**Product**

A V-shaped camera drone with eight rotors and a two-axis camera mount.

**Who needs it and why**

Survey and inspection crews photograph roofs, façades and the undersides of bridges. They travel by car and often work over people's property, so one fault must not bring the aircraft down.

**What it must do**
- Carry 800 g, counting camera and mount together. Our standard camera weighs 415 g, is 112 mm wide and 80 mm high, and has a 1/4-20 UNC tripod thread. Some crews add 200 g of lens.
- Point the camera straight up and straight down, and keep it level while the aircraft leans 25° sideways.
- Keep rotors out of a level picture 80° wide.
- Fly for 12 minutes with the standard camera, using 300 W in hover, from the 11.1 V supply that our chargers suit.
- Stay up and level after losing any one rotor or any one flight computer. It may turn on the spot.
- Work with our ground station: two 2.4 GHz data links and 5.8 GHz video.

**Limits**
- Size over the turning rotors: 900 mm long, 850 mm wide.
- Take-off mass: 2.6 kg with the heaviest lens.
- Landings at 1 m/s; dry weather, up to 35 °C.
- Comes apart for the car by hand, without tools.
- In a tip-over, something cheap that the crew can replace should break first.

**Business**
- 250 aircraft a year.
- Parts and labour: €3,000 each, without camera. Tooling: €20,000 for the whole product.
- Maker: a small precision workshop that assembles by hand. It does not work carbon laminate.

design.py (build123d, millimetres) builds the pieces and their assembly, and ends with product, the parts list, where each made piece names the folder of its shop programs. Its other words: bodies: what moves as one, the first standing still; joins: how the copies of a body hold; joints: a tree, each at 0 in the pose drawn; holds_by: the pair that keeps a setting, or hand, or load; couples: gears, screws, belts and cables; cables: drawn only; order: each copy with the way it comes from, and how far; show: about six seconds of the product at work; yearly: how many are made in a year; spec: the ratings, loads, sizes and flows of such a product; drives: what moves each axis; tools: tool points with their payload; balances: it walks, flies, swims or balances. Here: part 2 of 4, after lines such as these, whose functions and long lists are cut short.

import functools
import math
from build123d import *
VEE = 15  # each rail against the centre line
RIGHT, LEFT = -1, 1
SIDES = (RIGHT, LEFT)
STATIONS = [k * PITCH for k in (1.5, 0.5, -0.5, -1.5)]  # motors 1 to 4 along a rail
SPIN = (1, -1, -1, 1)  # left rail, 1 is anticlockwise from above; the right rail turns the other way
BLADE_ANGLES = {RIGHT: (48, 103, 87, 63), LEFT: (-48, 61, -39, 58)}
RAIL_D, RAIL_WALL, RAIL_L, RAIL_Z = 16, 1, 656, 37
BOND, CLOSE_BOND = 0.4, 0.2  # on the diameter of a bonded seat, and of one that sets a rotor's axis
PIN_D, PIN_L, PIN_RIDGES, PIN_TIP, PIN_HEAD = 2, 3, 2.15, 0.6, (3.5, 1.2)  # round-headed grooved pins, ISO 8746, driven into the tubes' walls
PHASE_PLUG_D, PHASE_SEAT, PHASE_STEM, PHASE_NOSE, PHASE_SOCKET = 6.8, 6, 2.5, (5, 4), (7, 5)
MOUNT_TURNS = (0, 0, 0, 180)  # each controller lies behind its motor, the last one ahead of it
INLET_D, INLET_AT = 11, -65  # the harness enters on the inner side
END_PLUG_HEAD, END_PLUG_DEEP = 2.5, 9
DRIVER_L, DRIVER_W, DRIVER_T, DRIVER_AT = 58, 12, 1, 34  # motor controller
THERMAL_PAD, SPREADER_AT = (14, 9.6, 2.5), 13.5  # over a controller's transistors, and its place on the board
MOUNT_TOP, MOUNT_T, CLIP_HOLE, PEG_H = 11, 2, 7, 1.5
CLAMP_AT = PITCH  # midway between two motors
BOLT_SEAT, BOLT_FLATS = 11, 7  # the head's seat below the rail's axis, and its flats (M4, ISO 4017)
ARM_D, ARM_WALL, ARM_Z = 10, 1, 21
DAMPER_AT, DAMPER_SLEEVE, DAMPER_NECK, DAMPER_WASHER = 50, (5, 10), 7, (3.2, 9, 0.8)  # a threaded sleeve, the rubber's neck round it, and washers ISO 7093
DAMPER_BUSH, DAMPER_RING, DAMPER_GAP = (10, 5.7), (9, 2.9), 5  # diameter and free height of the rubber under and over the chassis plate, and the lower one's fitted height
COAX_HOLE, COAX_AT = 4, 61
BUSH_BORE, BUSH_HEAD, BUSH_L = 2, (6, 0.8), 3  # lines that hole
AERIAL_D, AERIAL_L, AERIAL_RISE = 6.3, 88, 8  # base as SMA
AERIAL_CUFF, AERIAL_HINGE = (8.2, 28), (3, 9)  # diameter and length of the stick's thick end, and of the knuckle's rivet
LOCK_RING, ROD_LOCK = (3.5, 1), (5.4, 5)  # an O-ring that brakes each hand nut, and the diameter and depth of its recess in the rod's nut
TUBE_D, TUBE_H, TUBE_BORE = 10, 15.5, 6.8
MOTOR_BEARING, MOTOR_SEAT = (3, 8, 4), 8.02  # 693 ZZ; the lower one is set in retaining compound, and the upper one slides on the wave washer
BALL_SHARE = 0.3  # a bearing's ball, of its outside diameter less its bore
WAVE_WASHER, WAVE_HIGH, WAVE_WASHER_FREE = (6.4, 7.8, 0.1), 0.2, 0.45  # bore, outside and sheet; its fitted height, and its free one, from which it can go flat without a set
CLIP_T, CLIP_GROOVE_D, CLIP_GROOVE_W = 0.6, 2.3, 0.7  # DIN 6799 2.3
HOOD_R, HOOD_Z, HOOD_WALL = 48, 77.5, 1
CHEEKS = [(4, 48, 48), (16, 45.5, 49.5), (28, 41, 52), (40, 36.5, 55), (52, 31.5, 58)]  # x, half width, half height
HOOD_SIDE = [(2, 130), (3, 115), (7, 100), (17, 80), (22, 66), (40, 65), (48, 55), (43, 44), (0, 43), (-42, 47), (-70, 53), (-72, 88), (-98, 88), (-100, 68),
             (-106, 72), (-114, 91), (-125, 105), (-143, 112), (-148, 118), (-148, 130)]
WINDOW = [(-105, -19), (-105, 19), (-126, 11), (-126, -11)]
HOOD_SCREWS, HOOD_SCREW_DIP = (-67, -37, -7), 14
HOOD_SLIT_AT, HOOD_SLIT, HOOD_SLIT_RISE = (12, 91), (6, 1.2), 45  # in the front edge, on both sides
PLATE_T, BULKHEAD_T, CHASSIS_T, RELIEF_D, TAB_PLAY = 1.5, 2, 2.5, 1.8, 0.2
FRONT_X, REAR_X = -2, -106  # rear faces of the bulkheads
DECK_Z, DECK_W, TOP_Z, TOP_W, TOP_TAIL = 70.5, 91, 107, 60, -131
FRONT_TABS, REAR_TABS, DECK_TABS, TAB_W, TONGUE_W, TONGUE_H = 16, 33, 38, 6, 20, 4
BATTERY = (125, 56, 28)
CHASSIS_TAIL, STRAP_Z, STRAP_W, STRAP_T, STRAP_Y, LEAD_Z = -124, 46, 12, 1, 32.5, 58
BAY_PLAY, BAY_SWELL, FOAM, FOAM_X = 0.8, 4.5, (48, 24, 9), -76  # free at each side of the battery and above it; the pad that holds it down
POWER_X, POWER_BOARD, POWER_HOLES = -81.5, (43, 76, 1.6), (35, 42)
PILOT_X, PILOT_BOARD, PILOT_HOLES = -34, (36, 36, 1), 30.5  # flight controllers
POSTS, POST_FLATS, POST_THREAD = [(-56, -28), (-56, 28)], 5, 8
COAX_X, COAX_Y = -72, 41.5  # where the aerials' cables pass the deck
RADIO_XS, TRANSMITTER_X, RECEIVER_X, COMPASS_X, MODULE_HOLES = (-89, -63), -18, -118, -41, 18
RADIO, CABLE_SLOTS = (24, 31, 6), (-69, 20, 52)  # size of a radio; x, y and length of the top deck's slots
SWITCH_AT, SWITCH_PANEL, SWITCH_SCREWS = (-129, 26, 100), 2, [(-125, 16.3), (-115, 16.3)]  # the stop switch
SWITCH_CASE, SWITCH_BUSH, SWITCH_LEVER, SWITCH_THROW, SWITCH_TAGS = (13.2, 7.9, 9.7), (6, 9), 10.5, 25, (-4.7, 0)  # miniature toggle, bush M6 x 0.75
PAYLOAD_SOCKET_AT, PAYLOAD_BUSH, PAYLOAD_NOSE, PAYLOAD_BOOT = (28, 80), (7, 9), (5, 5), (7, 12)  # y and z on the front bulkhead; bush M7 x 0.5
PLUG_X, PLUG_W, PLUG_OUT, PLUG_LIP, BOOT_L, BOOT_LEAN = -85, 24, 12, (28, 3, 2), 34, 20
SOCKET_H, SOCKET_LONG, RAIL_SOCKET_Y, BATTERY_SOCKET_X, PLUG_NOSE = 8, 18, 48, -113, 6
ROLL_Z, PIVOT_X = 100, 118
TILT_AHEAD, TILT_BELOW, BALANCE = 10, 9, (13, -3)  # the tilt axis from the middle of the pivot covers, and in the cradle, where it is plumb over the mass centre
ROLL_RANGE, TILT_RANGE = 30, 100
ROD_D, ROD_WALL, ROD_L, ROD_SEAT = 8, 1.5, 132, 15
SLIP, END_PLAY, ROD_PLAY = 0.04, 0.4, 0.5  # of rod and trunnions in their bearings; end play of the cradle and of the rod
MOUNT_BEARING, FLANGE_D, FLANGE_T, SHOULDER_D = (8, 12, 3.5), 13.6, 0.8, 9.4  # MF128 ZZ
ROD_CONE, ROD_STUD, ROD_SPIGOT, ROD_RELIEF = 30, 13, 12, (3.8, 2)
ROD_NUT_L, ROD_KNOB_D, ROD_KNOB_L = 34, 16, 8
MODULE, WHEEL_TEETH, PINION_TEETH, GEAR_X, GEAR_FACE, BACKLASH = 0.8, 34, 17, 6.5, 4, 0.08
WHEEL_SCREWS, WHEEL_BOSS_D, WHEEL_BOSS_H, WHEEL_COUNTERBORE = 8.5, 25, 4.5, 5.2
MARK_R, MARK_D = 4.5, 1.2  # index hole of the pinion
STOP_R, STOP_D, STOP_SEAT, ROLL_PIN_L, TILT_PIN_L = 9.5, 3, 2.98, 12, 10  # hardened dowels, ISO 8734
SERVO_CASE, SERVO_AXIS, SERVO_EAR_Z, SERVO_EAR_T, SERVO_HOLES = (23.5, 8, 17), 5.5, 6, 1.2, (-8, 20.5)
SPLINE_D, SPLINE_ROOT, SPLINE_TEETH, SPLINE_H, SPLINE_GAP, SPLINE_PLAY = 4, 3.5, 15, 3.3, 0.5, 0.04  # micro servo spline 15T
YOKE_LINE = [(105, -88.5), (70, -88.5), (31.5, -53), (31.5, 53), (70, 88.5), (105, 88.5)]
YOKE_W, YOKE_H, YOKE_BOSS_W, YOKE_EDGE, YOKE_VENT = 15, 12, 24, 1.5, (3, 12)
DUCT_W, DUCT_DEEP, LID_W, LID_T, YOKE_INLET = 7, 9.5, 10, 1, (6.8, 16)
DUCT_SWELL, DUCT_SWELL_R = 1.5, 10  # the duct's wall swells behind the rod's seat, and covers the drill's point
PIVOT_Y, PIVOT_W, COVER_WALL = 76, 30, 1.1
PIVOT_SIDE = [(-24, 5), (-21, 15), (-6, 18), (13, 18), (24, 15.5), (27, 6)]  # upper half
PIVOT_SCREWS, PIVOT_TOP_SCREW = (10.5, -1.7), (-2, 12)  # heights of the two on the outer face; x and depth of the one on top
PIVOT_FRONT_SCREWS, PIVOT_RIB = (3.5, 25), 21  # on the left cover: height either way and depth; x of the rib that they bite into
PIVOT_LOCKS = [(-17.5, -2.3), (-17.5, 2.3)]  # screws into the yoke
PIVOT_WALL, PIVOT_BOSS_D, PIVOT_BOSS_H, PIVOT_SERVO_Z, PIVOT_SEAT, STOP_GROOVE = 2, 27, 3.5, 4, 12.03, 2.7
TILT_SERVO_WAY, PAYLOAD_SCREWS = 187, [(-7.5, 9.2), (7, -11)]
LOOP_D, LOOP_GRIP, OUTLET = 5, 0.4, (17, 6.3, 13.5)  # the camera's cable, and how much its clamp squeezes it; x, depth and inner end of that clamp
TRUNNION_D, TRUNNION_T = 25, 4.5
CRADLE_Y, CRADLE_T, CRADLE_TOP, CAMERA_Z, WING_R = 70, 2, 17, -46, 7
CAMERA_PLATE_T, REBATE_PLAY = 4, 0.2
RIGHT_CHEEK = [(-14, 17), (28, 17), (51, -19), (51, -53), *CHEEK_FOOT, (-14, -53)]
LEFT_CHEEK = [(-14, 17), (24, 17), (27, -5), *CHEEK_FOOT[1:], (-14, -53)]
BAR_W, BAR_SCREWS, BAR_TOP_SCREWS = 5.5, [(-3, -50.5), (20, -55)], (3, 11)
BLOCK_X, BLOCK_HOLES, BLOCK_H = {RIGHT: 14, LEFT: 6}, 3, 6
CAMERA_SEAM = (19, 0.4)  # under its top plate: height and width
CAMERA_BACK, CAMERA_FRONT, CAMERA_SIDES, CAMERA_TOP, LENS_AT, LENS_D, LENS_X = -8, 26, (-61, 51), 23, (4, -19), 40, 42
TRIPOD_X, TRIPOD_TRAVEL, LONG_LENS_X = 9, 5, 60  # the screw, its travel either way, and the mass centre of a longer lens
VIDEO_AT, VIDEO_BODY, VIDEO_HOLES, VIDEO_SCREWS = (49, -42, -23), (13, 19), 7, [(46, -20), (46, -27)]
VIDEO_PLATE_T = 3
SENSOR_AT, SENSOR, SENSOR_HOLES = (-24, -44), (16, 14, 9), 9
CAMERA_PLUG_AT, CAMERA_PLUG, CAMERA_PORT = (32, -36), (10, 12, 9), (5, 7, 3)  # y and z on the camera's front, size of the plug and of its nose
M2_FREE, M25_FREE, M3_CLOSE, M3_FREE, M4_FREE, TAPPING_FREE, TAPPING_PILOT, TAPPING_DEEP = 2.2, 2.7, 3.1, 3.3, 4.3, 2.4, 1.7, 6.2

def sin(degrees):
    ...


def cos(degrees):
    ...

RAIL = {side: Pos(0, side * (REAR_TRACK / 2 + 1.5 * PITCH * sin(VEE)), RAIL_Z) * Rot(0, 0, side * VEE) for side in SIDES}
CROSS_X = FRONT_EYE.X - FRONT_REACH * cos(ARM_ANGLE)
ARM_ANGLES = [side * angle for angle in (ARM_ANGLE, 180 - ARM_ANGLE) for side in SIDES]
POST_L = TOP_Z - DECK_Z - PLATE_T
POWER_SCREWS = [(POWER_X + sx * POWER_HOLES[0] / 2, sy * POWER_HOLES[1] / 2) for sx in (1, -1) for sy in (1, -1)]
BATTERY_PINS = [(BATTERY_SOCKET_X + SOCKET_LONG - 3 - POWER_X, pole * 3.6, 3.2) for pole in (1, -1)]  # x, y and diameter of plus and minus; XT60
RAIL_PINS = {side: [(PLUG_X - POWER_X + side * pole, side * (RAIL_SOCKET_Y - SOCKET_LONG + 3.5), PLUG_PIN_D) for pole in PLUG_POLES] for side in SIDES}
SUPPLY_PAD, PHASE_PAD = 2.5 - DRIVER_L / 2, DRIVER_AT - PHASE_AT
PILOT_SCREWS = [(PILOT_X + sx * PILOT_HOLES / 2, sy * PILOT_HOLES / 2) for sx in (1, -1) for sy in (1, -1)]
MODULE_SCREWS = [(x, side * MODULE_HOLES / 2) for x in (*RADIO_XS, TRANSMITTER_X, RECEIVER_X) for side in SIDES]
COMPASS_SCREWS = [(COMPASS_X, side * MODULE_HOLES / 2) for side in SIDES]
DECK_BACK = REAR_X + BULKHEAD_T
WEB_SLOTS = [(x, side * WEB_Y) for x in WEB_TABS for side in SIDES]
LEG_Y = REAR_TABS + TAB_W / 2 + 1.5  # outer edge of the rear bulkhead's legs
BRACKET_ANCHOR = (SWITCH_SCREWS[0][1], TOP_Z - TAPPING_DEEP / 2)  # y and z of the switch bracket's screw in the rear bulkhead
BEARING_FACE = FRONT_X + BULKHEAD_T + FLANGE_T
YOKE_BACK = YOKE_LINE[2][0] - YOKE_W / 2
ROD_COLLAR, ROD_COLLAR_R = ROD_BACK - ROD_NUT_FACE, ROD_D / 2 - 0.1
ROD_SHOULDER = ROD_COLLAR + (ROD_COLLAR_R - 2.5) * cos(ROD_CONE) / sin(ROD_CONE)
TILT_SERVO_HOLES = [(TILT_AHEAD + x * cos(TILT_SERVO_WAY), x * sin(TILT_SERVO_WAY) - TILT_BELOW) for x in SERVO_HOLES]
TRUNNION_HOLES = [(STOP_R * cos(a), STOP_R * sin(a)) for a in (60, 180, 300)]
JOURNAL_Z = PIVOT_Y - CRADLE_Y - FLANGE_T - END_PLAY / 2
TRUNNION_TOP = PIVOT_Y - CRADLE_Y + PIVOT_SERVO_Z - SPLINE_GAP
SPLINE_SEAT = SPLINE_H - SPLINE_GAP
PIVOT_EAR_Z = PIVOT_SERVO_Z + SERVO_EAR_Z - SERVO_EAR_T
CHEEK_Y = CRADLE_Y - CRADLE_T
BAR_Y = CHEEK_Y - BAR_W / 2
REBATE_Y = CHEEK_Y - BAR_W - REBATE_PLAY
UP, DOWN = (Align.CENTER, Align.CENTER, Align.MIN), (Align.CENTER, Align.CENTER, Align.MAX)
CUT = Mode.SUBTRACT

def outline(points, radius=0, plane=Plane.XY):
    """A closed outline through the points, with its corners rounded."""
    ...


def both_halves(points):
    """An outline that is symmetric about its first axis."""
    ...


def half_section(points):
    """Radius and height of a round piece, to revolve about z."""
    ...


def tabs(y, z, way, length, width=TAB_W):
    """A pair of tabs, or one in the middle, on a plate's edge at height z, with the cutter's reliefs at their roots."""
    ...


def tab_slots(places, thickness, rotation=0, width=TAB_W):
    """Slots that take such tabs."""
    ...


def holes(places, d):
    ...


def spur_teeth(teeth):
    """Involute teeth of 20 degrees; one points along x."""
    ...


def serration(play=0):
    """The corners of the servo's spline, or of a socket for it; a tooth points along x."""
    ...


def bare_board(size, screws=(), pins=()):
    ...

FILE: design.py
def make_deck():
    """Roofs the battery bay and carries the boards"""
    with BuildPart() as deck:
        with BuildSketch(Plane(origin=(0, 0), x_dir=(0, -1, 0), z_dir=(0, 0, 1))):
            with Locations((0, DECK_BACK)):
                Rectangle(DECK_W, FRONT_X - DECK_BACK, align=(Align.CENTER, Align.MIN))
            tabs(DECK_TABS, FRONT_X, 1, BULKHEAD_T)
            tabs(DECK_TABS, DECK_BACK, -1, BULKHEAD_T)
        extrude(amount=PLATE_T)
        with BuildSketch():
            for d, places in {M2_FREE: POWER_SCREWS + PILOT_SCREWS, M25_FREE: POSTS}.items():
                with Locations(*places):
                    Circle(d / 2)
            with Locations((PILOT_X, 0)):
                RectangleRounded(24, 24, 6)
            with Locations(*WEB_SLOTS):
                SlotCenterToCenter(TAB_W, PLATE_T + TAB_PLAY)
            with Locations(*[(COAX_X, side * DECK_W / 2) for side in SIDES]):
                SlotCenterToCenter(DECK_W - 2 * COAX_Y, 3, 90)
        extrude(amount=PLATE_T, mode=CUT)
    return deck.part


def make_top_deck():
    """Carries the radios, the satellite receiver under the hood's pane and, well ahead of the battery's leads and the power board, the compass"""
    slot_x, slot_y, slot_long = CABLE_SLOTS
    with BuildPart() as deck:
        with BuildSketch():
            add(outline(both_halves([(FRONT_X + 3.5, 12), (-40, TOP_W / 2 + 2), (-70, TOP_W / 2 + 2), (REAR_X, 24), (TOP_TAIL, 20)]), 3))
            holes(MODULE_SCREWS + COMPASS_SCREWS, M2_FREE)
            holes(POSTS, M25_FREE)
            holes(SWITCH_SCREWS, TAPPING_FREE)
            tab_slots([(FRONT_X + BULKHEAD_T / 2, 0)], BULKHEAD_T, 90)
            tab_slots([(REAR_X + BULKHEAD_T / 2, 0)], BULKHEAD_T, 90, TONGUE_W)
            with Locations(*[(slot_x, side * slot_y) for side in SIDES]):
                SlotOverall(slot_long, 8, mode=CUT)
        extrude(amount=PLATE_T)
    return deck.part


def make_switch_bracket():
    """Holds the stop switch at the hood's tail, above the rotors' plane; the switch's case lies against its arm and can't turn.

    The arm is screwed to the rear bulkhead, and so also holds the top deck's tail down"""
    x, y, z = SWITCH_AT
    inner, beside = SWITCH_SCREWS[0][1] - 2.5, y - SWITCH_CASE[1] / 2 - 0.1
    with BuildPart() as bracket:
        extrude(outline([(inner, TOP_Z), (y + 6, TOP_Z), (y + 6, 2 * z - TOP_Z), (beside - 2, 2 * z - TOP_Z), (inner, z)], 1, Plane.YZ.offset(x)), amount=-SWITCH_PANEL)
        with Locations((x, inner, TOP_Z)):
            Box(REAR_X - x, beside - inner, TAPPING_DEEP, align=(Align.MIN, Align.MIN, Align.MAX))
        with Locations(Plane(SWITCH_AT, z_dir=(1, 0, 0))):
            Hole((SWITCH_BUSH[0] + BOND) / 2, SWITCH_PANEL)
        with Locations(*[(*place, TOP_Z) for place in SWITCH_SCREWS], Plane((REAR_X, *BRACKET_ANCHOR), z_dir=(1, 0, 0))):
            Hole(TAPPING_PILOT / 2, TAPPING_DEEP)
    return bracket.part


def hood_screw_seat(x, side):
    """On the hood's outside, z outward."""
    out = Vector(0, side * cos(HOOD_SCREW_DIP), -sin(HOOD_SCREW_DIP))
    return Plane(Vector(x, 0, HOOD_Z) + out * HOOD_R, x_dir=(1, 0, 0), z_dir=out)


def make_hood_ledge():
    """Under each edge of the deck; the hood's screws bite into it"""
    half = (HOOD_SCREWS[2] - HOOD_SCREWS[0]) / 2
    with BuildPart() as ledge:
        with BuildSketch(Plane.YZ):
            with Locations((0, HOOD_Z)):
                Circle(HOOD_R - HOOD_WALL)
            with Locations((DECK_TABS + 1, DECK_Z)):
                Rectangle(10, 6.5, align=(Align.MIN, Align.MAX), mode=Mode.INTERSECT)
        extrude(amount=half + 3, both=True)
        with Locations(*[hood_screw_seat(x, LEFT) for x in (-half, 0, half)]):
            Cylinder(TAPPING_PILOT / 2, 7.2, align=DOWN, mode=CUT)
    return ledge.part


def hood_body(inset):
    """A round arch whose cheeks curve inward ahead of the front bulkhead."""
    rows = [(x, HOOD_R, HOOD_R) for x in range(-152, CHEEKS[0][0], 12)] + CHEEKS
    with BuildPart() as body:
        for x, half_width, half_height in rows:
            with BuildSketch(Plane((x, 0, HOOD_Z), x_dir=(0, 0, -1), z_dir=(1, 0, 0))):
                Ellipse(half_height - inset + 0.001, half_width - inset)
        loft()
    return body.part


def make_hood():
    """Printed and painted: its sides close under the widest line, which a one-piece forming tool doesn't release"""
    with BuildPart() as hood:
        add(hood_body(0))
        add(hood_body(HOOD_WALL), mode=CUT)
        extrude(outline(HOOD_SIDE, 3, Plane.XZ), amount=HOOD_R + 5, both=True, mode=Mode.INTERSECT)
        extrude(outline(WINDOW, 1, Plane.XY.offset(TOP_Z)), amount=HOOD_R, mode=CUT)
        with BuildSketch(Plane.XZ), Locations(HOOD_SLIT_AT):
            SlotOverall(*HOOD_SLIT, HOOD_SLIT_RISE)
        extrude(amount=HOOD_R + 5, both=True, mode=CUT)
        with Locations(*[hood_screw_seat(x, side) for x in HOOD_SCREWS for side in SIDES]):
            Cylinder(TAPPING_FREE / 2, 4 * HOOD_WALL, mode=CUT)
    return hood.part


def make_aerial_window():
    """A pane over the satellite aerial, flush in the hood, with a flange that is bonded under it."""
    with BuildPart() as window:
        for outer, margin in ((HOOD_R, -0.25), (HOOD_R - HOOD_WALL - 0.05, 2.5)):
            with BuildPart():
                with BuildSketch(Plane.XY.offset(TOP_Z)):
                    add(outline(WINDOW, 1))
                    offset(amount=margin)
                extrude(amount=HOOD_R)
                with Locations((WINDOW[0][0], 0, HOOD_Z)):
                    Cylinder(outer, 2 * HOOD_R, rotation=(0, 90, 0), mode=Mode.INTERSECT)
        with Locations((WINDOW[0][0], 0, HOOD_Z)):
            Cylinder(HOOD_R - 2 * HOOD_WALL, 2 * HOOD_R, rotation=(0, 90, 0), mode=CUT)
    return window.part


def make_power_board():
    return bare_board(POWER_BOARD, [(x - POWER_X, y) for x, y in POWER_SCREWS], BATTERY_PINS + RAIL_PINS[RIGHT] + RAIL_PINS[LEFT])


def make_flight_controller():
    return bare_board(PILOT_BOARD, [(x - PILOT_X, y) for x, y in PILOT_SCREWS])


# ================================================================ Camera mount
def yoke_band(width):
    """A band of that width along the yoke's middle line, with mitred corners."""
    line = [Vector(p) for p in YOKE_LINE]
    across = [Vector(0, 0, 1).cross((b - a).normalized()) for a, b in zip(line, line[1:])]
    mitres = [(a + b) / (1 + a.dot(b)) for a, b in zip(across[:1] + across, across + across[-1:])]
    edge = lambda way: [tuple(p + m * way * width / 2)[:2] for p, m in zip(line, mitres)]
    with BuildSketch() as sketch:
        add(outline(edge(1) + edge(-1)[::-1]))
        fillet([v for v in sketch.vertices() if v.X < YOKE_LINE[0][0] - 1], 3)
    return sketch.sketch


def yoke_plan():
    with BuildSketch() as sketch:
        add(yoke_band(YOKE_W))
        with Locations((GEAR_X + GEAR_FACE, 0)):
            Rectangle(YOKE_W, YOKE_BOSS_W, align=(Align.MIN, Align.CENTER))
        fillet([v for v in sketch.vertices() if abs(v.X - YOKE_BACK) < 0.1 and abs(v.Y) < YOKE_BOSS_W], 3)
    return sketch.sketch


def duct_plan():
    with BuildSketch() as sketch:
        add(yoke_band(DUCT_W))
        with Locations((YOKE_LINE[2][0] - DUCT_W / 2 + DUCT_SWELL - DUCT_SWELL_R, 0)):
            Circle(DUCT_SWELL_R, mode=CUT)
        fillet([v for v in sketch.vertices() if 1 < abs(v.Y) < DUCT_SWELL_R], 3)
    return sketch.sketch


# mouth, way in, diameter, depth: the rod, the wheel's screws, the cable, the duct's vent, the pivot blocks' screws
YOKE_HOLES = [((GEAR_X + GEAR_FACE, 0, 0), (1, 0, 0), ROD_D + 0.1, ROD_SEAT),
              *[((GEAR_X + GEAR_FACE, side * WHEEL_SCREWS, 0), (1, 0, 0), 2.5, 8) for side in SIDES],
              ((YOKE_LINE[2][0], YOKE_INLET[1], -YOKE_H / 2), (0, 0, 1), YOKE_INLET[0], YOKE_H - DUCT_DEEP + 1),
              ((YOKE_BACK + YOKE_W, YOKE_VENT[1], 0), (-1, 0, 0), YOKE_VENT[0], (YOKE_W - DUCT_W) / 2 + 1),
              *[((PIVOT_X + x, side * (YOKE_LINE[-1][1] + YOKE_W / 2), z), (0, -side, 0), 2, 5.5) for side in SIDES for x, z in PIVOT_LOCKS]]


def make_yoke():
    """A faceted fork with rounded upper edges, and a duct for the cables of both pivots."""
    with BuildPart() as yoke:
        extrude(yoke_plan(), amount=YOKE_H / 2, both=True)
        fillet(yoke.faces().sort_by(Axis.Z)[-1].edges(), YOKE_EDGE)
        extrude(Plane.XY.offset(YOKE_H / 2) * duct_plan(), amount=-DUCT_DEEP, mode=CUT)
        extrude(Plane.XY.offset(YOKE_H / 2) * yoke_band(LID_W), amount=-LID_T, mode=CUT)
        for mouth, way, d, depth in YOKE_HOLES:
            with Locations(Plane(mouth, z_dir=way)):
                Cylinder(d / 2, depth, align=UP, mode=CUT)
    return yoke.part


def make_yoke_lid():
    with BuildPart() as lid:
        extrude(yoke_band(LID_W - BOND), amount=LID_T)
    return lid.part


def make_roll_rod():
    """A tube, ground to a slip fit in the bearings. It is faced to length and bottoms in the yoke, which sets its end play"""
    with BuildPart() as rod:
        Cylinder((ROD_D - SLIP) / 2, ROD_L, align=UP)
        Cylinder(ROD_D / 2 - ROD_WALL, ROD_L, align=UP, mode=CUT)
    return rod.part


ROD_END_SPIGOT = [(ROD_D / 2 - ROD_WALL - 0.6, -ROD_SPIGOT), (ROD_D / 2 - ROD_WALL - 0.1, 0.5 - ROD_SPIGOT), (ROD_D / 2 - ROD_WALL - 0.1, 0), (ROD_COLLAR_R, 0)]
ROD_END_STUD = [(ROD_COLLAR_R, ROD_COLLAR), (2.5, ROD_SHOULDER), (2.5, ROD_SHOULDER + ROD_STUD - 0.6), (1.9, ROD_SHOULDER + ROD_STUD)]


def make_rod_end():
    """An M5 stud bonded into the rod; its cone leads the rod into the bearings and is the nut's seat"""
    with BuildPart() as end:
        revolve(half_section([(0, -ROD_SPIGOT), *ROD_END_SPIGOT, *ROD_END_STUD, (0, ROD_SHOULDER + ROD_STUD)]), Axis.Z)
        with BuildSketch(Plane.XY.offset(ROD_SHOULDER)):  # relief of the thread, and groove for the O-ring
            Circle(ROD_D / 2)
            Circle(ROD_RELIEF[0] / 2, mode=CUT)
        extrude(amount=ROD_RELIEF[1], mode=CUT)
    return end.part


ROD_NUT_SHAPE = [(SHOULDER_D / 2, 0), (SHOULDER_D / 2, ROD_NUT_L - ROD_KNOB_L), (ROD_KNOB_D / 2 - 0.8, ROD_NUT_L - ROD_KNOB_L), (ROD_KNOB_D / 2, ROD_NUT_L - ROD_KNOB_L + 0.8),
                 (ROD_KNOB_D / 2, ROD_NUT_L - 0.8), (ROD_KNOB_D / 2 - 0.8, ROD_NUT_L)]
ROD_NUT_SEAT = [(ROD_COLLAR_R, 0), (ROD_LOCK[0] / 2, (ROD_COLLAR_R - ROD_LOCK[0] / 2) * cos(ROD_CONE) / sin(ROD_CONE)), (ROD_LOCK[0] / 2, ROD_LOCK[1])]
ROD_NUT_THREAD = ROD_LOCK[1] + ROD_STUD


def make_rod_nut():
    """Knurled; it seats on the cone of the rod's end, over the O-ring, and leaves the bearings their end play"""
    with BuildPart() as nut:
        revolve(half_section([*ROD_NUT_SHAPE, (2.1, ROD_NUT_L), (2.1, ROD_NUT_THREAD), (2.5, ROD_NUT_THREAD), (2.5, ROD_LOCK[1]), *ROD_NUT_SEAT[::-1]]), Axis.Z)
    return nut.part


def make_roll_wheel():
    """Its hub is the shoulder against the front bearing, and its boss carries the stop pin close to the bulkhead"""
    with BuildPart() as wheel:
        extrude(spur_teeth(WHEEL_TEETH), amount=GEAR_FACE)
        Cylinder(SHOULDER_D / 2 + 0.3, GEAR_X - BEARING_FACE, align=DOWN)
        Cylinder(WHEEL_BOSS_D / 2, WHEEL_BOSS_H, align=DOWN)
        with BuildSketch():
            Circle(ROD_D / 2)
            with Locations((0, -STOP_R)):
                Circle(STOP_SEAT / 2)
        extrude(amount=GEAR_X, both=True, mode=CUT)
        with Locations(*[Plane((side * WHEEL_SCREWS, 0, -WHEEL_BOSS_H), z_dir=(0, 0, -1)) for side in SIDES]):
            CounterBoreHole(M25_FREE / 2, WHEEL_COUNTERBORE / 2, WHEEL_BOSS_H)
    return wheel.part


def make_roll_pinion():
    """Screwed down on the servo's spline. The tooth at the index hole goes into the wheel's gap at the stop pin's hole; both are upright when the yoke is level"""
    with BuildPart() as pinion:
        extrude(spur_teeth(PINION_TEETH), amount=GEAR_FACE)
        extrude(outline(serration(SPLINE_PLAY)), amount=SPLINE_SEAT, mode=CUT)
        Cylinder(M2_FREE / 2, GEAR_FACE, align=UP, mode=CUT)
        with Locations((MARK_R, 0)):
            Cylinder(MARK_D / 2, GEAR_FACE, align=UP, mode=CUT)
    return pinion.part


def pivot_outline(inset):
    with BuildSketch() as sketch:
        add(outline(both_halves(PIVOT_SIDE), 1.5))
        if inset:
            offset(amount=-inset)
    return sketch.sketch


def pivot_top_seat(side):
    """On a cover's outside, z outward. In the pivots' own frames y points up on the right and down on the left."""
    return Plane((PIVOT_TOP_SCREW[0], -side * PIVOT_SIDE[2][1], PIVOT_TOP_SCREW[1]), x_dir=(1, 0, 0), z_dir=(0, -side, 0))


def pivot_seats(side):
    """Of a cover's screws: two on its outer face, one on top and, on the left, two in front."""
    front = [Plane((PIVOT_SIDE[-1][0], way * PIVOT_FRONT_SCREWS[0], PIVOT_FRONT_SCREWS[1]), z_dir=(1, 0, 0)) for way in (1, -1)]
    return [*[Plane((0, -side * up, PIVOT_W)) for up in PIVOT_SCREWS], pivot_top_seat(side), *front * (side == LEFT)]

def pivot_block(side, bosses):
    """Bonded and screwed on an end of the yoke: a tilt bearing, the tilt stop's groove, two bosses, and posts for the cover"""
    arm_z = YOKE_LINE[-1][1] - PIVOT_Y
    arm_x = YOKE_LINE[-1][0] - PIVOT_X
    axis, inside, top = (TILT_AHEAD, side * TILT_BELOW), pivot_outline(COVER_WALL + 0.2), PIVOT_SIDE[2][1] - COVER_WALL - 0.2
    with BuildPart() as block:
        extrude(inside, amount=PIVOT_WALL)
        with BuildSketch():
            with Locations(axis):
                Circle(PIVOT_BOSS_D / 2)
            add(inside, mode=Mode.INTERSECT)
        extrude(amount=PIVOT_BOSS_H)
        with Locations((arm_x + 1.2, 0)):  # socket for the yoke
            Box(9.6, YOKE_H + 3.6, arm_z + YOKE_W / 2 + 2, align=(Align.MAX, Align.CENTER, Align.MIN))
        with Locations(*bosses):
            Cylinder(2.3, PIVOT_EAR_Z, align=UP)
        with Locations(*[(0, -side * up) for up in PIVOT_SCREWS]):
            Cylinder(2.4, PIVOT_W - COVER_WALL, align=UP)
        with Locations((PIVOT_TOP_SCREW[0] + 0.5, -side * (PIVOT_SCREWS[0] + top) / 2)):
            Box(6, top - PIVOT_SCREWS[0], PIVOT_TOP_SCREW[1] + 3, align=UP)
        if side == LEFT:
            with BuildSketch():  # rib for the front screws
                with Locations((PIVOT_RIB, 0)):
                    Rectangle(PIVOT_RIB, 2 * PIVOT_SIDE[-1][1], align=(Align.MIN, Align.CENTER))
                add(inside, mode=Mode.INTERSECT)
            extrude(amount=PIVOT_FRONT_SCREWS[1] + 3)
            with Locations((OUTLET[0], OUTLET[2])):  # fixed jaw of the cable's clamp
                Box(LOOP_D, PIVOT_SIDE[2][1] - 1 - OUTLET[2], OUTLET[1] - (LOOP_D - LOOP_GRIP) / 2, align=(Align.CENTER, Align.MIN, Align.MIN))
        with Locations((arm_x, 0, arm_z - BOND / 2)):  # the screws draw the yoke against the outer wall
            Box(12, YOKE_H + BOND, YOKE_W + BOND, align=(Align.MAX, Align.CENTER, Align.CENTER), mode=CUT)
            Box(1.2, YOKE_H, DUCT_W + 2, align=(Align.MIN, Align.CENTER, Align.CENTER), mode=CUT)
        with Locations(axis):
            Cylinder(PIVOT_SEAT / 2, PIVOT_SERVO_Z, align=UP, mode=CUT)
        with BuildSketch(), Locations(axis):
            SlotArc(Edge.make_circle(STOP_R, start_angle=-side * 90 - TILT_RANGE, end_angle=-side * 90 + TILT_RANGE), STOP_D + 0.6)
        extrude(amount=STOP_GROOVE, mode=CUT)
        with Locations(*[(*place, PIVOT_EAR_Z) for place in bosses], *[seat.offset(-COVER_WALL) for seat in pivot_seats(side)]):
            Cylinder(TAPPING_PILOT / 2, TAPPING_DEEP, align=DOWN, mode=CUT)
        with Locations(*[(x, y, arm_z) for x, y in PIVOT_LOCKS]):
            Cylinder(M2_FREE / 2, YOKE_W, align=UP, mode=CUT)
    return block.part


def make_pivot_block():
    """The right one, which carries the tilt servo."""
    return pivot_block(RIGHT, TILT_SERVO_HOLES)


def make_left_pivot_block():
    """It carries the payload board."""
    return pivot_block(LEFT, PAYLOAD_SCREWS)


def pivot_cover(side):
    """A faceted cup that slides over the pivot block from outside; the screws of the left one also clamp the camera's cable on the block."""
    with BuildPart() as cover:
        extrude(pivot_outline(0), amount=PIVOT_W)
        chamfer(cover.faces().sort_by(Axis.Z)[-1].edges(), 0.5)
        extrude(pivot_outline(COVER_WALL), amount=PIVOT_W - COVER_WALL, mode=CUT)
        with Locations((PIVOT_SIDE[0][0], 0)):
            Box(8, YOKE_H + 0.6, YOKE_LINE[-1][1] - PIVOT_Y + YOKE_W / 2 + 0.3, align=UP, mode=CUT)
        with Locations(*pivot_seats(side)):
            Hole(TAPPING_FREE / 2, 2 * COVER_WALL)
        if side == LEFT:
            x, depth, inner = OUTLET
            with BuildSketch(Plane.XY.offset(PIVOT_SERVO_Z)):
                with Locations((x, inner)):
                    Rectangle(LOOP_D + 4, LOOP_D, align=(Align.CENTER, Align.MIN))
                add(pivot_outline(0), mode=Mode.INTERSECT)
            extrude(amount=LOOP_D + 2)
            with BuildSketch(Plane.XZ.offset(-inner)), Locations((x, 0)):
                SlotOverall(2 * depth + LOOP_D - LOOP_GRIP, LOOP_D + BOND, 90)
            extrude(amount=-LOOP_D, mode=CUT)
    return cover.part


def make_right_pivot_cover():
    return pivot_cover(RIGHT)


def make_left_pivot_cover():
    return pivot_cover(LEFT)


PAYLOAD_BOARD = [(-11, 4.7), (3, 4.7), (3, -14.5), (20.5, -14.5), (20.5, 13), (-11, 13)]


def make_payload_board():
    with BuildPart() as board:
        with BuildSketch():
            add(outline(PAYLOAD_BOARD, 1))
            holes(PAYLOAD_SCREWS, TAPPING_FREE)
        extrude(amount=1)
    return board.part


JOURNAL_D = MOUNT_BEARING[0] - SLIP
TRUNNION_OUTSIDE = [(TRUNNION_D / 2, TRUNNION_T), (SHOULDER_D / 2, TRUNNION_T), (SHOULDER_D / 2, JOURNAL_Z), (JOURNAL_D / 2, JOURNAL_Z),
                    (JOURNAL_D / 2, TRUNNION_TOP - 0.4), (JOURNAL_D / 2 - 0.4, TRUNNION_TOP)]
TRUNNION_PILOT = [(ROD_D / 2 - 0.35, -CRADLE_T), (ROD_D / 2 - 0.05, 0.3 - CRADLE_T), (ROD_D / 2 - 0.05, 0), (TRUNNION_D / 2, 0)]
TRUNNION_SEAT = TRUNNION_TOP - SPLINE_SEAT - 2  # of the spline's screw


def make_trunnion():
    """The tilt journal, with a socket for the servo's spline; the stop pin also dowels it to the cheek"""
    with BuildPart() as trunnion:
        revolve(half_section([(M2_FREE / 2, -CRADLE_T), *TRUNNION_PILOT, *TRUNNION_OUTSIDE, (M2_FREE / 2, TRUNNION_TOP)]), Axis.Z)
        extrude(outline(serration(SPLINE_PLAY), plane=Plane.XY.offset(TRUNNION_TOP)), amount=-SPLINE_SEAT, mode=CUT)
        with Locations((0, 0, TRUNNION_SEAT)):
            Cylinder(2.25, TRUNNION_TOP, align=DOWN, mode=CUT)
        with Locations(*TRUNNION_HOLES):
            Cylinder(1, TRUNNION_T, align=UP, mode=CUT)
        with Locations((STOP_R, 0)):
            Cylinder(STOP_SEAT / 2, TRUNNION_T, align=UP, mode=CUT)
    return trunnion.part


def block_screw(side):
    return BLOCK_X[side] + side * BLOCK_HOLES, CRADLE_TOP - BLOCK_H / 2


def cradle_cheek(side, shape, windows, screws=()):
    """A side of the cradle; x forward, the second axis up."""
    with BuildPart() as cheek:
        with BuildSketch():
            add(outline(shape, 1))
            for window in windows:
                add(outline(window, 2), mode=CUT)
            with Locations(Pos(*BALANCE) * Rot(0, 0, 90)):  # the stop pin is uppermost
                Circle(ROD_D / 2, mode=CUT)
                holes(TRUNNION_HOLES, M2_FREE)
                holes([(STOP_R, 0)], STOP_D + 0.1)
            holes([*BAR_SCREWS, block_screw(side), *screws], TAPPING_FREE)
        extrude(amount=CRADLE_T)
    return cheek.part


def make_right_cheek():
    return cradle_cheek(RIGHT, RIGHT_CHEEK, [[(16, -46), (43, -46), (43, -17), (29, 5), (29, -12), (16, -19)], [(-8, -44), (10, -44), (10, -19), (-8, -12)]], VIDEO_SCREWS)


def make_left_cheek():
    return cradle_cheek(LEFT, LEFT_CHEEK, [[(-8, -44), (20, -44), (20, -19), (-8, -19)]])


def make_camera_plate():
    """Perforated, with a slot for the 1/4-20 UNC camera screw to balance the camera. It is thick against twist, and rebated underneath for the cradle's bars."""
    with BuildPart() as plate:
        with BuildSketch():
            add(outline(both_halves([(CAMERA_BACK - 2, CHEEK_Y), (15, CHEEK_Y), (15, 46), (32, 26)]), 2))
            holes([(x, side * BAR_Y) for x in BAR_TOP_SCREWS for side in SIDES], TAPPING_FREE)
            with Locations((TRIPOD_X, LENS_AT[0])):
                SlotCenterToCenter(2 * TRIPOD_TRAVEL, 6.6, mode=CUT)
            holes([(x, side * y) for x in (-3, 7) for y in (18, 29, 40, 51) for side in SIDES], 7)
            holes([(x, side * y) for x, y in ((17, 18), (17, 29), (26, 13)) for side in SIDES], 7)
        extrude(amount=CAMERA_PLATE_T)
        with Locations(*[(0, side * (REBATE_Y + BAR_W)) for side in SIDES]):
            Box(CHEEK_Y, 2 * BAR_W, CAMERA_PLATE_T - CRADLE_T, align=UP, mode=CUT)
    return plate.part


def make_cradle_top():
    """Runs round the camera's back, clear of its travel, and ties the cheeks; the tongue carries the attitude sensor."""
    right, left = CAMERA_SIDES[0] - 1, CAMERA_SIDES[1] + 1
    back, tongue, half = CAMERA_BACK - TRIPOD_TRAVEL - 0.5, SENSOR_AT[0] - SENSOR[0] / 2, SENSOR[1] / 2
    with BuildPart() as top:
        with BuildSketch() as plan:
            add(outline([(28, -CRADLE_Y), (28, right), (back, right), (back, left), (24, left), (24, CRADLE_Y), (back - 6, CRADLE_Y), (back - 6, SENSOR_AT[1] + half),
                         (tongue, SENSOR_AT[1] + half), (tongue, SENSOR_AT[1] - half), (back - 6, SENSOR_AT[1] - half), (back - 6, -CRADLE_Y)]))
            fillet([v for v in plan.vertices() if v.X < 0 or v.Y < 0], 1.2)
            fillet([v for v in plan.vertices() if v.X > 0 and v.Y > 0], WING_R)  # the left wing's round nose
            holes([(BLOCK_X[side] - side * BLOCK_HOLES, side * BAR_Y) for side in SIDES], TAPPING_FREE)
            holes([(SENSOR_AT[0] + side * SENSOR_HOLES / 2, SENSOR_AT[1]) for side in SIDES], M2_FREE)
        extrude(amount=PLATE_T)
    return top.part


def make_cradle_bar():
    """Joins a cheek to the camera plate."""
    top = CAMERA_Z - CRADLE_T
    with BuildPart() as bar:
        extrude(outline([(-7, top), (25, top), (24.5, -58.5), (15.5, -58.5), (14.5, -53), (-7, -53)], 0.5, Plane.XZ), amount=BAR_W / 2, both=True)
        with Locations(*[(x, 0, z) for x, z in BAR_SCREWS]):
            Cylinder(TAPPING_PILOT / 2, BAR_W, rotation=(90, 0, 0), mode=CUT)
        with Locations(*[(x, 0, top) for x in BAR_TOP_SCREWS]):
            Hole(TAPPING_PILOT / 2)
    return bar.part


def make_corner_block():
    """Joins a cheek to the cradle's top."""
    with BuildPart() as block:
        Box(4 * BLOCK_HOLES, BAR_W, BLOCK_H, align=DOWN)
        with Locations((BLOCK_HOLES, 0)):
            Hole(TAPPING_PILOT / 2)
        with Locations((-BLOCK_HOLES, 0, -BLOCK_H / 2)):
            Cylinder(TAPPING_PILOT / 2, BAR_W, rotation=(90, 0, 0), mode=CUT)
    return block.part


def make_video_bracket():
    """Holds the small video camera ahead of the grip."""
    x, y, z = VIDEO_AT
    half = VIDEO_BODY[1] / 2
    with BuildPart() as bracket:
        extrude(outline([(-CHEEK_Y, -53), (-CHEEK_Y + 8, -53), (y - 4, -46), (y + half, z - half - 4), (y + half, z + half), (y - half, z + half), (y - half, z - 2), (-CHEEK_Y, z - 2)], 1,
                        Plane.YZ.offset(x)), amount=-VIDEO_PLATE_T)
        with Locations((x, -CHEEK_Y, -16)):
            Box(6, BAR_W, 36, align=(Align.MAX, Align.MIN, Align.MAX))
        with Locations(*[Plane((sx, -CHEEK_Y, sz), z_dir=(0, -1, 0)) for sx, sz in VIDEO_SCREWS]):
            Hole(TAPPING_PILOT / 2, BAR_W)
        with Locations(*[Plane((x, y + side * VIDEO_HOLES, z + side * VIDEO_HOLES), z_dir=(1, 0, 0)) for side in SIDES]):
            Hole(M2_FREE / 2, VIDEO_PLATE_T)
        with Locations(Plane((x, y, z), z_dir=(1, 0, 0))):
            Hole(3, VIDEO_PLATE_T)
    return bracket.part


# ================================================================ Bought parts
def round_part(points):
    with BuildPart() as part:
        revolve(half_section(points), Axis.Z)
    return part.part


def ring(bore, d, height):
    return round_part([(bore / 2, 0), (d / 2, 0), (d / 2, height), (bore / 2, height)])


@functools.cache
def make_screw(kind, d, length):
    """Button head (ISO 7380), pan head (ISO 7045) or tapping screw; the head stands on z = 0."""
    head, high = {("button", 2.5): (4.7, 1.4), ("button", 3): (5.7, 1.65), ("pan", 2): (4, 1.6), ("tapping", 2.2): (4.2, 1.8)}[kind, d]
    tip = 0.8 * d if kind == "tapping" else 0.12 * d
    with BuildPart() as screw:
        revolve(half_section([(0, -length), (d / 2 - min(tip, 0.4 * d), -length), (d / 2, tip - length), (d / 2, 0), (head / 2, 0), (head / 2, 0.3 * high),
                              (0.42 * head, 0.7 * high), (0.28 * head, high), (0, high)]), Axis.Z)
        with BuildSketch(Plane.XY.offset(high)):
            if kind == "button":
                RegularPolygon(0.32 * d, 6, major_radius=False)
            else:
                Rectangle(d, 0.25 * d)
                Rectangle(0.25 * d, d)
        extrude(amount=-0.6 * high, mode=CUT)
    return screw.part


def make_hexagon(d, flats, height, collar=0):
    """A nut, with the collar of a nylon insert."""
    with BuildPart() as nut:
        with BuildSketch():
            RegularPolygon(flats / 2, 6, major_radius=False)
        extrude(amount=height)
        if collar:
            with Locations((0, 0, height)):
                Cone(flats / 2 - 0.2, flats / 2 - 0.7, collar, align=UP)
        Cylinder(d / 2, height + collar, align=UP, mode=CUT)
    return nut.part


def make_post():
    with BuildPart() as post:
        with BuildSketch():
            RegularPolygon(POST_FLATS / 2, 6, major_radius=False)
        extrude(amount=POST_L)
        with Locations((0, 0, 0), (0, 0, POST_L - POST_THREAD)):
            Cylinder(2.5 / 2, POST_THREAD, align=UP, mode=CUT)
    return post.part


def make_grooved_pin():
    """Its head lies on z = 0; a ridge stands up on both sides of each of its three grooves."""
    head, high = PIN_HEAD
    with BuildPart() as pin:
        with BuildSketch():
            Circle(PIN_D / 2)
            for beside in (-17, 17):
                with PolarLocations(PIN_RIDGES / 2 - 0.07 * PIN_D, 3, beside - 90):
                    Circle(0.07 * PIN_D)
            with PolarLocations(PIN_D / 2, 3, -90):
                Rectangle(0.2 * PIN_D, 0.2 * PIN_D, 45, mode=CUT)
        extrude(amount=PIN_TIP - PIN_L)
        with Locations((0, 0, -PIN_L)):
            Cone(0.38 * PIN_D, 0.49 * PIN_D, PIN_TIP, align=UP)
        with BuildSketch(Plane.XZ):
            with BuildLine():
                TangentArc((0, high), (head / 2, 0), tangent=(1, 0))
                Polyline((head / 2, 0), (0, 0), (0, high))
            make_face()
        revolve(axis=Axis.Z)
    return pin.part


def make_dowel(length):
    r = STOP_D / 2
    return round_part([(0, 0), (r - 0.15, 0), (r, 0.5), (r, length - 0.5), (r - 0.15, length), (0, length)])


def make_lock_ring():
    bore, cord = LOCK_RING
    with BuildPart() as o_ring:
        Torus((bore + cord) / 2, cord / 2)
    return o_ring.part


def make_square_nut():
    """The servo's case keeps it from turning."""
    with BuildPart() as nut:
        Box(4, 4, 1.2, align=UP)
        Cylinder(1, 1.2, align=UP, mode=CUT)
    return nut.part


def make_shear_bolt():
    with BuildPart() as bolt:
        with BuildSketch():
            RegularPolygon(BOLT_FLATS / 2, 6, major_radius=False, rotation=90)
        extrude(amount=2.8)
        Cylinder(2, 20, align=DOWN)
    return bolt.part


def make_grub_screw():
    with BuildPart() as screw:
        Cylinder(1, 3, align=DOWN)
        with BuildSketch():
            RegularPolygon(0.45, 6, major_radius=False)
        extrude(amount=-1.2, mode=CUT)
    return screw.part


def make_shaft_clip():
    with BuildPart() as clip:
        with BuildSketch():
            Circle(3)
            Circle(CLIP_GROOVE_D / 2, mode=CUT)
            Polygon((0, -0.95), (1, -0.95), (3, -1.6), (3, 1.6), (1, 0.95), (0, 0.95), align=None, mode=CUT)
        extrude(amount=CLIP_T)
    return clip.part


def make_wave_washer():
    """Three waves, at their free height; under the upper bearing's outer ring it preloads both bearings."""
    bore, d, sheet = WAVE_WASHER
    wave = (WAVE_WASHER_FREE - sheet) / 2
    rim = lambda r: Edge.make_spline([(r * cos(a), r * sin(a), wave * (1 + cos(3 * a))) for a in range(0, 360, 10)], periodic=True)
    with BuildPart() as washer:
        extrude(Face.make_surface_from_curves(rim(bore / 2), rim(d / 2)), amount=sheet, dir=(0, 0, 1))
    return washer.part


def make_inner_ring(bore, d, width):
    """With the raceway in which the balls hold it."""
    with BuildPart() as inner:
        add(ring(bore, bore + 0.4 * (d - bore), width))
        with Locations((0, 0, width / 2)):
            Torus((bore + d) / 4, BALL_SHARE * (d - bore) / 2 + 0.02, mode=CUT)
    return inner.part


def make_outer_ring(bore, d, width, flange=False):
    """With its shields and its row of balls, which is one smooth bead"""
    inner, lip = (bore + 0.4 * (d - bore)) / 2 + 0.03, d / 2 - 0.15 * (d - bore)
    rim = [(FLANGE_D / 2, 0), (FLANGE_D / 2, FLANGE_T), (d / 2, FLANGE_T)] if flange else [(d / 2, 0)]
    with BuildPart() as outer:
        revolve(half_section([(inner, 0.3), (lip, 0.3), (lip, 0), *rim, (d / 2, width), (lip, width), (lip, width - 0.3), (inner, width - 0.3)]), Axis.Z)
        with Locations((0, 0, width / 2)):
            Torus((bore + d) / 4, BALL_SHARE * (d - bore) / 2)
    return outer.part


def make_end_plug():
    r, bore = RAIL_D / 2, RAIL_D / 2 - RAIL_WALL
    return round_part([(0, 0), (bore - 1.2, 0), (bore - 1.2, -END_PLUG_DEEP), (bore - 0.5, -END_PLUG_DEEP), (bore + 0.15, 1.5 - END_PLUG_DEEP), (bore + 0.15, 0), (r, 0),
                       (r, END_PLUG_HEAD - 0.8), (r - 0.8, END_PLUG_HEAD), (0, END_PLUG_HEAD)])


def make_cable_bush():
    """Its head lies on z = 0."""
    (head, high), bore, r = BUSH_HEAD, BUSH_BORE / 2, COAX_HOLE / 2 + 0.05
    return round_part([(bore, -BUSH_L), (r - 0.4, -BUSH_L), (r, 0.5 - BUSH_L), (r, 0), (head / 2, 0), (head / 2, high), (bore, high)])


def make_damper():
    """The bushing under the chassis plate, at its free height; its neck stands up from z = 0 through the plate's hole."""
    (d, high), bore, neck = DAMPER_BUSH, DAMPER_SLEEVE[0] / 2, DAMPER_NECK / 2
    return round_part([(bore, -high), (d / 2, -high), (d / 2, 0), (neck, 0), (neck, CHASSIS_T), (bore, CHASSIS_T)])


def make_aerial(stem):
    """A stem along z, a riveted knuckle, and the stick along x, which steps down from its cuff."""
    with BuildPart() as aerial:
        Cylinder(AERIAL_D / 2, stem, align=UP)
        with Locations((0, 0, stem)):
            Sphere(4.3, rotation=(0, 0, 135))
            Cylinder(AERIAL_HINGE[0] / 2, AERIAL_HINGE[1], rotation=(90, 0, 0))
        with Locations(Plane((0, 0, stem), z_dir=(1, 0, 0))):
            Cone(3.9, 2.5, AERIAL_L, align=UP)
            Cylinder(AERIAL_CUFF[0] / 2, AERIAL_CUFF[1], align=UP)
        fillet(aerial.edges().sort_by(Axis.X)[-1], 2)
    return aerial.part


def make_battery():
    with BuildPart() as battery:
        Box(*BATTERY, align=(Align.MAX, Align.CENTER, Align.MIN))
        fillet(battery.edges().filter_by(Axis.X) + battery.faces().sort_by(Axis.X)[-1].edges(), 3)
    return battery.part


def make_thermal_pad():
    """Soft enough to close round the transistors; it insulates them from the heat spreader."""
    with BuildPart() as pad:
        Box(*THERMAL_PAD, align=DOWN)
    return pad.part


def make_battery_pad():
    """At its free thickness; it holds the battery on the floor of the bay, and gives as the cells swell."""
    with BuildPart() as pad:
        Box(*FOAM, align=DOWN)
    return pad.part


def make_strap():
    """From leg to leg of the rear bulkhead round the battery's end, where it closes on itself; it draws the battery against the front bulkhead."""
    end, corner, t = FRONT_X - BATTERY[0], BATTERY[1] / 2, STRAP_T
    with BuildPart() as strap:
        with BuildSketch(Plane.XY.offset(STRAP_Z)):
            add(outline(both_halves([(end, corner), (REAR_X, STRAP_Y), (DECK_BACK + t, STRAP_Y), (DECK_BACK + t, LEG_Y + t), (REAR_X - t / 2, LEG_Y + t), (end - 2 * t, corner + t)])))
            for side in SIDES:
                add(outline([(x, side * y) for x, y in ((end + 4, corner + 2 * t), (REAR_X, STRAP_Y + t), (DECK_BACK, STRAP_Y + t), (DECK_BACK, LEG_Y), (REAR_X, LEG_Y))]), mode=CUT)
        extrude(amount=STRAP_W / 2, both=True)
    return strap.part


def round_nose(size, grip=0):
    """The mating part of a round plug, under z = 0, with a flat so that it fits one way only."""
    d, deep = size
    with BuildPart() as nose:
        Cylinder(d / 2 + grip, deep, align=DOWN)
        with Locations((0.4 * d + grip, 0)):
            Box(d, d, deep, align=(Align.MIN, Align.CENTER, Align.MAX), mode=CUT)
    return nose.part


def make_motor_socket():
    """Its mouth is at z = 0."""
    with BuildPart() as socket:
        Cylinder(PHASE_SOCKET[0] / 2, PHASE_SOCKET[1], align=DOWN)
        add(round_nose(PHASE_NOSE, 0.05), mode=CUT)
        with Locations((0, 0, -0.5)):
            Cone(PHASE_NOSE[0] / 2 - 0.6, PHASE_NOSE[0] / 2 + 0.5, 0.5, align=UP, mode=CUT)
    return socket.part


def make_motor_plug():
    """Its stem is bonded in the motor's base, so that the motor plugs in as it is set down."""
    body = MOUNT_TOP - DRIVER_T / 2 - PHASE_SOCKET[1]
    with BuildPart() as plug:
        add(round_nose(PHASE_NOSE))
        Cylinder(PHASE_PLUG_D / 2, body, align=UP)
        Cylinder(PHASE_SEAT / 2 - 0.05, body + PHASE_STEM, align=UP)
    return plug.part


def make_payload_socket():
    """Its flange lies on z = 0."""
    with BuildPart() as socket:
        Cylinder(PAYLOAD_BUSH[0] / 2 + 1.2, PLATE_T, align=UP)
        Cylinder(PAYLOAD_BUSH[0] / 2, PAYLOAD_BUSH[1], align=DOWN)
        with Locations((0, 0, PLATE_T)):
            add(round_nose(PAYLOAD_NOSE), mode=CUT)
    return socket.part


def make_payload_plug():
    """An angled push-pull plug; its boot points along x."""
    out, long = PAYLOAD_BOOT
    with BuildPart() as plug:
        Cylinder(4.5, out + 4, align=UP)
        fillet(plug.edges().sort_by(Axis.Z)[-1], 1)
        with Locations(Plane((0, 0, out), z_dir=(1, 0, 0))):
            Cone(3, 2, long, align=UP)
        add(round_nose(PAYLOAD_NOSE, 0.02))
    return plug.part


def make_camera_plug():
    """An angled plug whose cable leaves along y, parallel to the tilt axis."""
    with BuildPart() as plug:
        Box(*CAMERA_PLUG, align=(Align.MIN, Align.CENTER, Align.CENTER))
        fillet(plug.edges().filter_by(Axis.Y), 1.5)
        Box(CAMERA_PORT[0], CAMERA_PORT[1] + 0.04, CAMERA_PORT[2] + 0.04, align=(Align.MAX, Align.CENTER, Align.CENTER))
    return plug.part


def make_switch():
    """Case, bush and solder tags; the case's face is at z = 0."""
    d, long = SWITCH_BUSH
    with BuildPart() as switch:
        Box(*SWITCH_CASE, align=DOWN)
        Cylinder(d / 2, long, align=UP)
        with Locations((0, 0, long)):
            Hole(0.36 * d + 0.05, 0.75 * d)
        with Locations(*[(x, 0, -SWITCH_CASE[2]) for x in SWITCH_TAGS]):
            Box(0.8, 2, 4.2, align=DOWN)
    return switch.part


def make_switch_lever():
    """Its ball is at the origin."""
    with BuildPart() as lever:
        Sphere(0.36 * SWITCH_BUSH[0])
        Cone(1, 1.5, SWITCH_LEVER + 0.35 * SWITCH_BUSH[0], align=UP)
        fillet(lever.edges().sort_by(Axis.Z)[-1], 1)
    return lever.part


def keyed_nose(width, grip=0):
    """The mating part of a power plug, with two corners cut so that it fits one way only."""
    w, h = width / 2 - 1 + grip, SOCKET_H / 2 - 1 + grip
    return outline([(-w, -h), (w - 1.5, -h), (w, 1.5 - h), (w, h - 1.5), (w - 1.5, h), (-w, h)])


def make_socket(width):
    """Its mouth is at z = 0 and looks along z."""
    with BuildPart() as socket:
        Box(width, SOCKET_H, SOCKET_LONG, align=DOWN)
        extrude(keyed_nose(width), amount=-PLUG_NOSE, mode=CUT)
    return socket.part


def make_battery_plug():
    with BuildPart() as plug:
        Box(16, SOCKET_H, 9, align=UP)
        extrude(keyed_nose(16, 0.02), amount=-PLUG_NOSE)
    return plug.part


BOOT_ROOT = Vector(0, -8, PLUG_OUT / 2 + 1.5)
BOOT_WAY = Vector(0, -cos(BOOT_LEAN), sin(BOOT_LEAN))


def make_rail_plug():
    """A hooded plug with a lip along its top; its boot points down."""
    with BuildPart() as plug:
        extrude(outline([(0, 7), (4, 7), (PLUG_OUT, 3.5), (PLUG_OUT + 2, -4), (PLUG_OUT + 2, -11), (0, -11)], 1, Plane.ZY), amount=PLUG_W / 2, both=True)
        with Locations((0, 6)):
            Box(*PLUG_LIP, align=UP)
        extrude(keyed_nose(PLUG_W - 2, 0.02), amount=-PLUG_NOSE)
        with Locations(Plane(BOOT_ROOT, z_dir=BOOT_WAY)):
            Cone(6.3, 4.8, BOOT_L, align=UP)
        with Locations(*[Plane((side * PLUG_W / 2, 0, PLUG_OUT / 2), z_dir=(side, 0, 0)) for side in SIDES]):  # buttons of its latch
            Cylinder(2.5, 1.2, align=UP)
    return plug.part


def make_module(length, width, height, patch=False):
    """A board under a shielding can or a ceramic patch, with two M2 threads underneath."""
    with BuildPart() as module:
        Box(length, width, 3.5, align=UP)
        Box(length - (4 if patch else 8), width - 4, height, align=UP)
        with Locations(*[(0, side * MODULE_HOLES / 2) for side in SIDES]):
            Cylinder(1, 3.2, align=UP, mode=CUT)
    return module.part


def make_servo_case():
    """Its output looks along z, from z = 0."""
    length, width, height = SERVO_CASE
    with BuildPart() as case:
        with Locations((length / 2 - SERVO_AXIS, 0)):
            Box(length, width, height, align=DOWN)
        fillet(case.edges().filter_by(Axis.Z), 1)
        chamfer(case.faces().sort_by(Axis.Z)[0].edges(), 0.4)
        with BuildSketch(Plane.XY.offset(-SERVO_EAR_Z)):
            with Locations((sum(SERVO_HOLES) / 2, 0)):
                RectangleRounded(SERVO_HOLES[1] - SERVO_HOLES[0] + 4.6, width - 1, 1.5)
            holes([(x, 0) for x in SERVO_HOLES], TAPPING_FREE)
        extrude(amount=SERVO_EAR_T)
        Cylinder(SPLINE_D / 2 + 0.03, 5, align=DOWN, mode=CUT)
    return case.part


def make_servo_output():
    with BuildPart() as output:
        Cylinder(SPLINE_D / 2, 5, align=DOWN)
        extrude(outline(serration()), amount=SPLINE_H)
        with Locations((0, 0, -2)):
            Cylinder(1, SPLINE_H + 2, align=UP, mode=CUT)
    return output.part


def camera_plan(inset=0):
    right, left = CAMERA_SIDES
    with BuildSketch() as sketch:
        with Locations((CAMERA_BACK + inset, right + inset)):
            RectangleRounded(CAMERA_FRONT - CAMERA_BACK - 2 * inset, left - right - 2 * inset, 4 - inset, align=(Align.MIN, Align.MIN))
        with Locations((CAMERA_FRONT - 1, right + 16.5)):
            Ellipse(17 - inset, 16 - inset)
    return sketch.sketch


def make_camera():
    """A mirrorless body with grip, top plate, dial, shutter button, slide switch, flash shoe, pancake lens and screen."""
    seam_z, seam = CAMERA_SEAM
    with BuildPart() as camera:
        extrude(Plane.XY.offset(CAMERA_Z) * camera_plan(), amount=CAMERA_TOP - CAMERA_Z)
        chamfer(camera.faces().sort_by(Axis.Z)[-1].edges(), 1.2)
        with BuildSketch(Plane.XY.offset(seam_z)):
            Circle(CRADLE_Y)
            add(camera_plan(seam), mode=CUT)
        extrude(amount=seam, mode=CUT)
        with Locations((4, -41, CAMERA_TOP)):  # mode dial
            Cylinder(10.5, 5, align=UP)
            Cylinder(7.5, 7, align=UP)
            with PolarLocations(10.9, 20):
                Cylinder(0.9, 5, align=UP, mode=CUT)
        with Locations((28, -41, CAMERA_TOP)):  # shutter button, domed, in its collar
            Cylinder(5.5, 1, align=UP)
            Cylinder(4.5, 2.5, align=UP)
        fillet(camera.edges().filter_by(GeomType.CIRCLE).filter_by(lambda e: abs(e.radius - 4.5) < 0.01).sort_by(Axis.Z)[-1], 1.4)
        with Locations((17, -21, CAMERA_TOP)):
            Cylinder(2.5, 1, align=UP)
        with Locations((8.5, -9, CAMERA_TOP)):  # slide switch
            Box(19, 4, 1, align=DOWN, mode=CUT)
            Box(5, 4, 2)
        with Locations((12, 10, CAMERA_TOP)):  # flash shoe on its block
            Box(28, 30, 5, align=UP)
            Box(22, 21, 7.5, align=UP)
        with Locations((8, 10, CAMERA_TOP + 5.5)):
            Box(22, 16, 2, align=UP, mode=CUT)
        with Locations(*[(12, y, CAMERA_TOP + 5.5) for y in (6, 14)]):  # its contacts
            Cone(2.2, 1.4, 1.8, align=UP)
        with Locations((-2.5, 24, CAMERA_TOP + 3)):  # eyepiece
            Cylinder(7.5, 11, rotation=(0, 90, 0))
        with Locations(Plane((3, 24, CAMERA_TOP + 7.5), z_dir=(1, 0, 0))):  # its window
            Cylinder(2.2, 1.5, align=DOWN, mode=CUT)
        r, length = LENS_D / 2, LENS_X - CAMERA_FRONT
        lens = Plane((CAMERA_FRONT, *LENS_AT), x_dir=(1, 0, 0), z_dir=(0, 0, 1))
        revolve(outline([(0, 0), (0, r + 2), (3, r + 2), (3, r), (7, r), (7, r + 0.6), (13, r + 0.6), (13, r - 1), (length, r - 1), (length, r - 4), (length - 3, 10), (length - 2, 0)], plane=lens),
                Axis(lens.origin, lens.x_dir))
        with Locations((CAMERA_BACK, 8, -16)):  # screen
            Box(0.8, 68, 46, mode=CUT)
        with Locations((TRIPOD_X, LENS_AT[0], CAMERA_Z)):
            Cylinder(6.35 / 2, 6, align=UP, mode=CUT)  # 1/4-20 UNC
        with Locations((CAMERA_FRONT, *CAMERA_PLUG_AT)):  # remote port
            Box(*CAMERA_PORT, align=(Align.MAX, Align.CENTER, Align.CENTER), mode=CUT)
    return camera.part


def make_camera_screw():
    with BuildPart() as screw:
        Cylinder(6.5, 3, align=UP)
        Cylinder(6.35 / 2, 9, align=DOWN)
        with Locations((0, 0, 3)):
            Box(13, 1.6, 1.5, align=DOWN, mode=CUT)
    return screw.part


def make_video_camera():
    """Its back lies on z = 0."""
    deep, side = VIDEO_BODY
    with BuildPart() as camera:
        Box(side, side, deep, align=UP)
        fillet(camera.edges().filter_by(Axis.Z), 1.5)
        revolve(half_section([(0, deep), (7.5, deep), (7.5, 22), (6, 22), (6, 24), (7, 24), (7, 33), (5, 33), (4, 31.5), (0, 32)]), Axis.Z)
        with Locations(*[(way * VIDEO_HOLES, way * VIDEO_HOLES) for way in SIDES]):
            Cylinder(1, 4, align=UP, mode=CUT)
    return camera.part


def make_attitude_sensor():
    with BuildPart() as sensor:
        Box(*SENSOR, align=DOWN)
        fillet(sensor.edges().filter_by(Axis.Z), 1.5)
        with Locations(*[(side * SENSOR_HOLES / 2, 0) for side in SIDES]):
            Cylinder(1, 4.5, align=DOWN, mode=CUT)
    return sensor.part


# ================================================================ Places
def facing(origin, z_dir, x_dir=None):
    return Plane(origin, x_dir=x_dir, z_dir=z_dir).location


FLIP, ALONG_X, ALONG_BACK = Rot(180, 0, 0), Rot(0, 90, 0), Rot(0, -90, 0)
UNITS = [(side, k) for side in SIDES for k in range(4)]  # the right rail from its front, then the left
MOUNTS = [RAIL[side] * Pos(STATIONS[k], 0) * Rot(0, 0, MOUNT_TURNS[k]) for side, k in UNITS]
MOTORS = [place * Pos(0, 0, MOUNT_TOP) for place in MOUNTS]

ROTORS = [place * Rot(0, 0, BLADE_ANGLES[side][k] - side * VEE - MOUNT_TURNS[k]) for place, (side, k) in zip(MOTORS, UNITS)]
SPINS = [side * SPIN[k] for side, k in UNITS]
DRIVERS = [place * Pos(-DRIVER_AT, 0) for place in MOUNTS]  # x toward the motor
MOTOR_SOCKETS = [place * Pos(PHASE_PAD, 0, DRIVER_T / 2 + PHASE_SOCKET[1]) for place in DRIVERS]
BEARING_ZS = (0, TUBE_H - MOTOR_BEARING[2])
CLAMPS = [RAIL[side] * Pos(way * CLAMP_AT, 0) * Rot(0, 0, 90 + 90 * side) for way in (1, -1) for side in SIDES]
GUARDS = [RAIL[side] * Pos(INLET_AT, 0) * Rot(90 + 90 * side, 0, 0) for side in SIDES]
RAIL_ENDS = [RAIL[side] * Pos(way * RAIL_L / 2, 0) * Rot(0, 90 * way, 0) for side in SIDES for way in (1, -1)]
ARMS = [Pos(CROSS_X, 0, ARM_Z) * Rot(0, 0, angle) for angle in ARM_ANGLES]  # front right and left, rear right and left
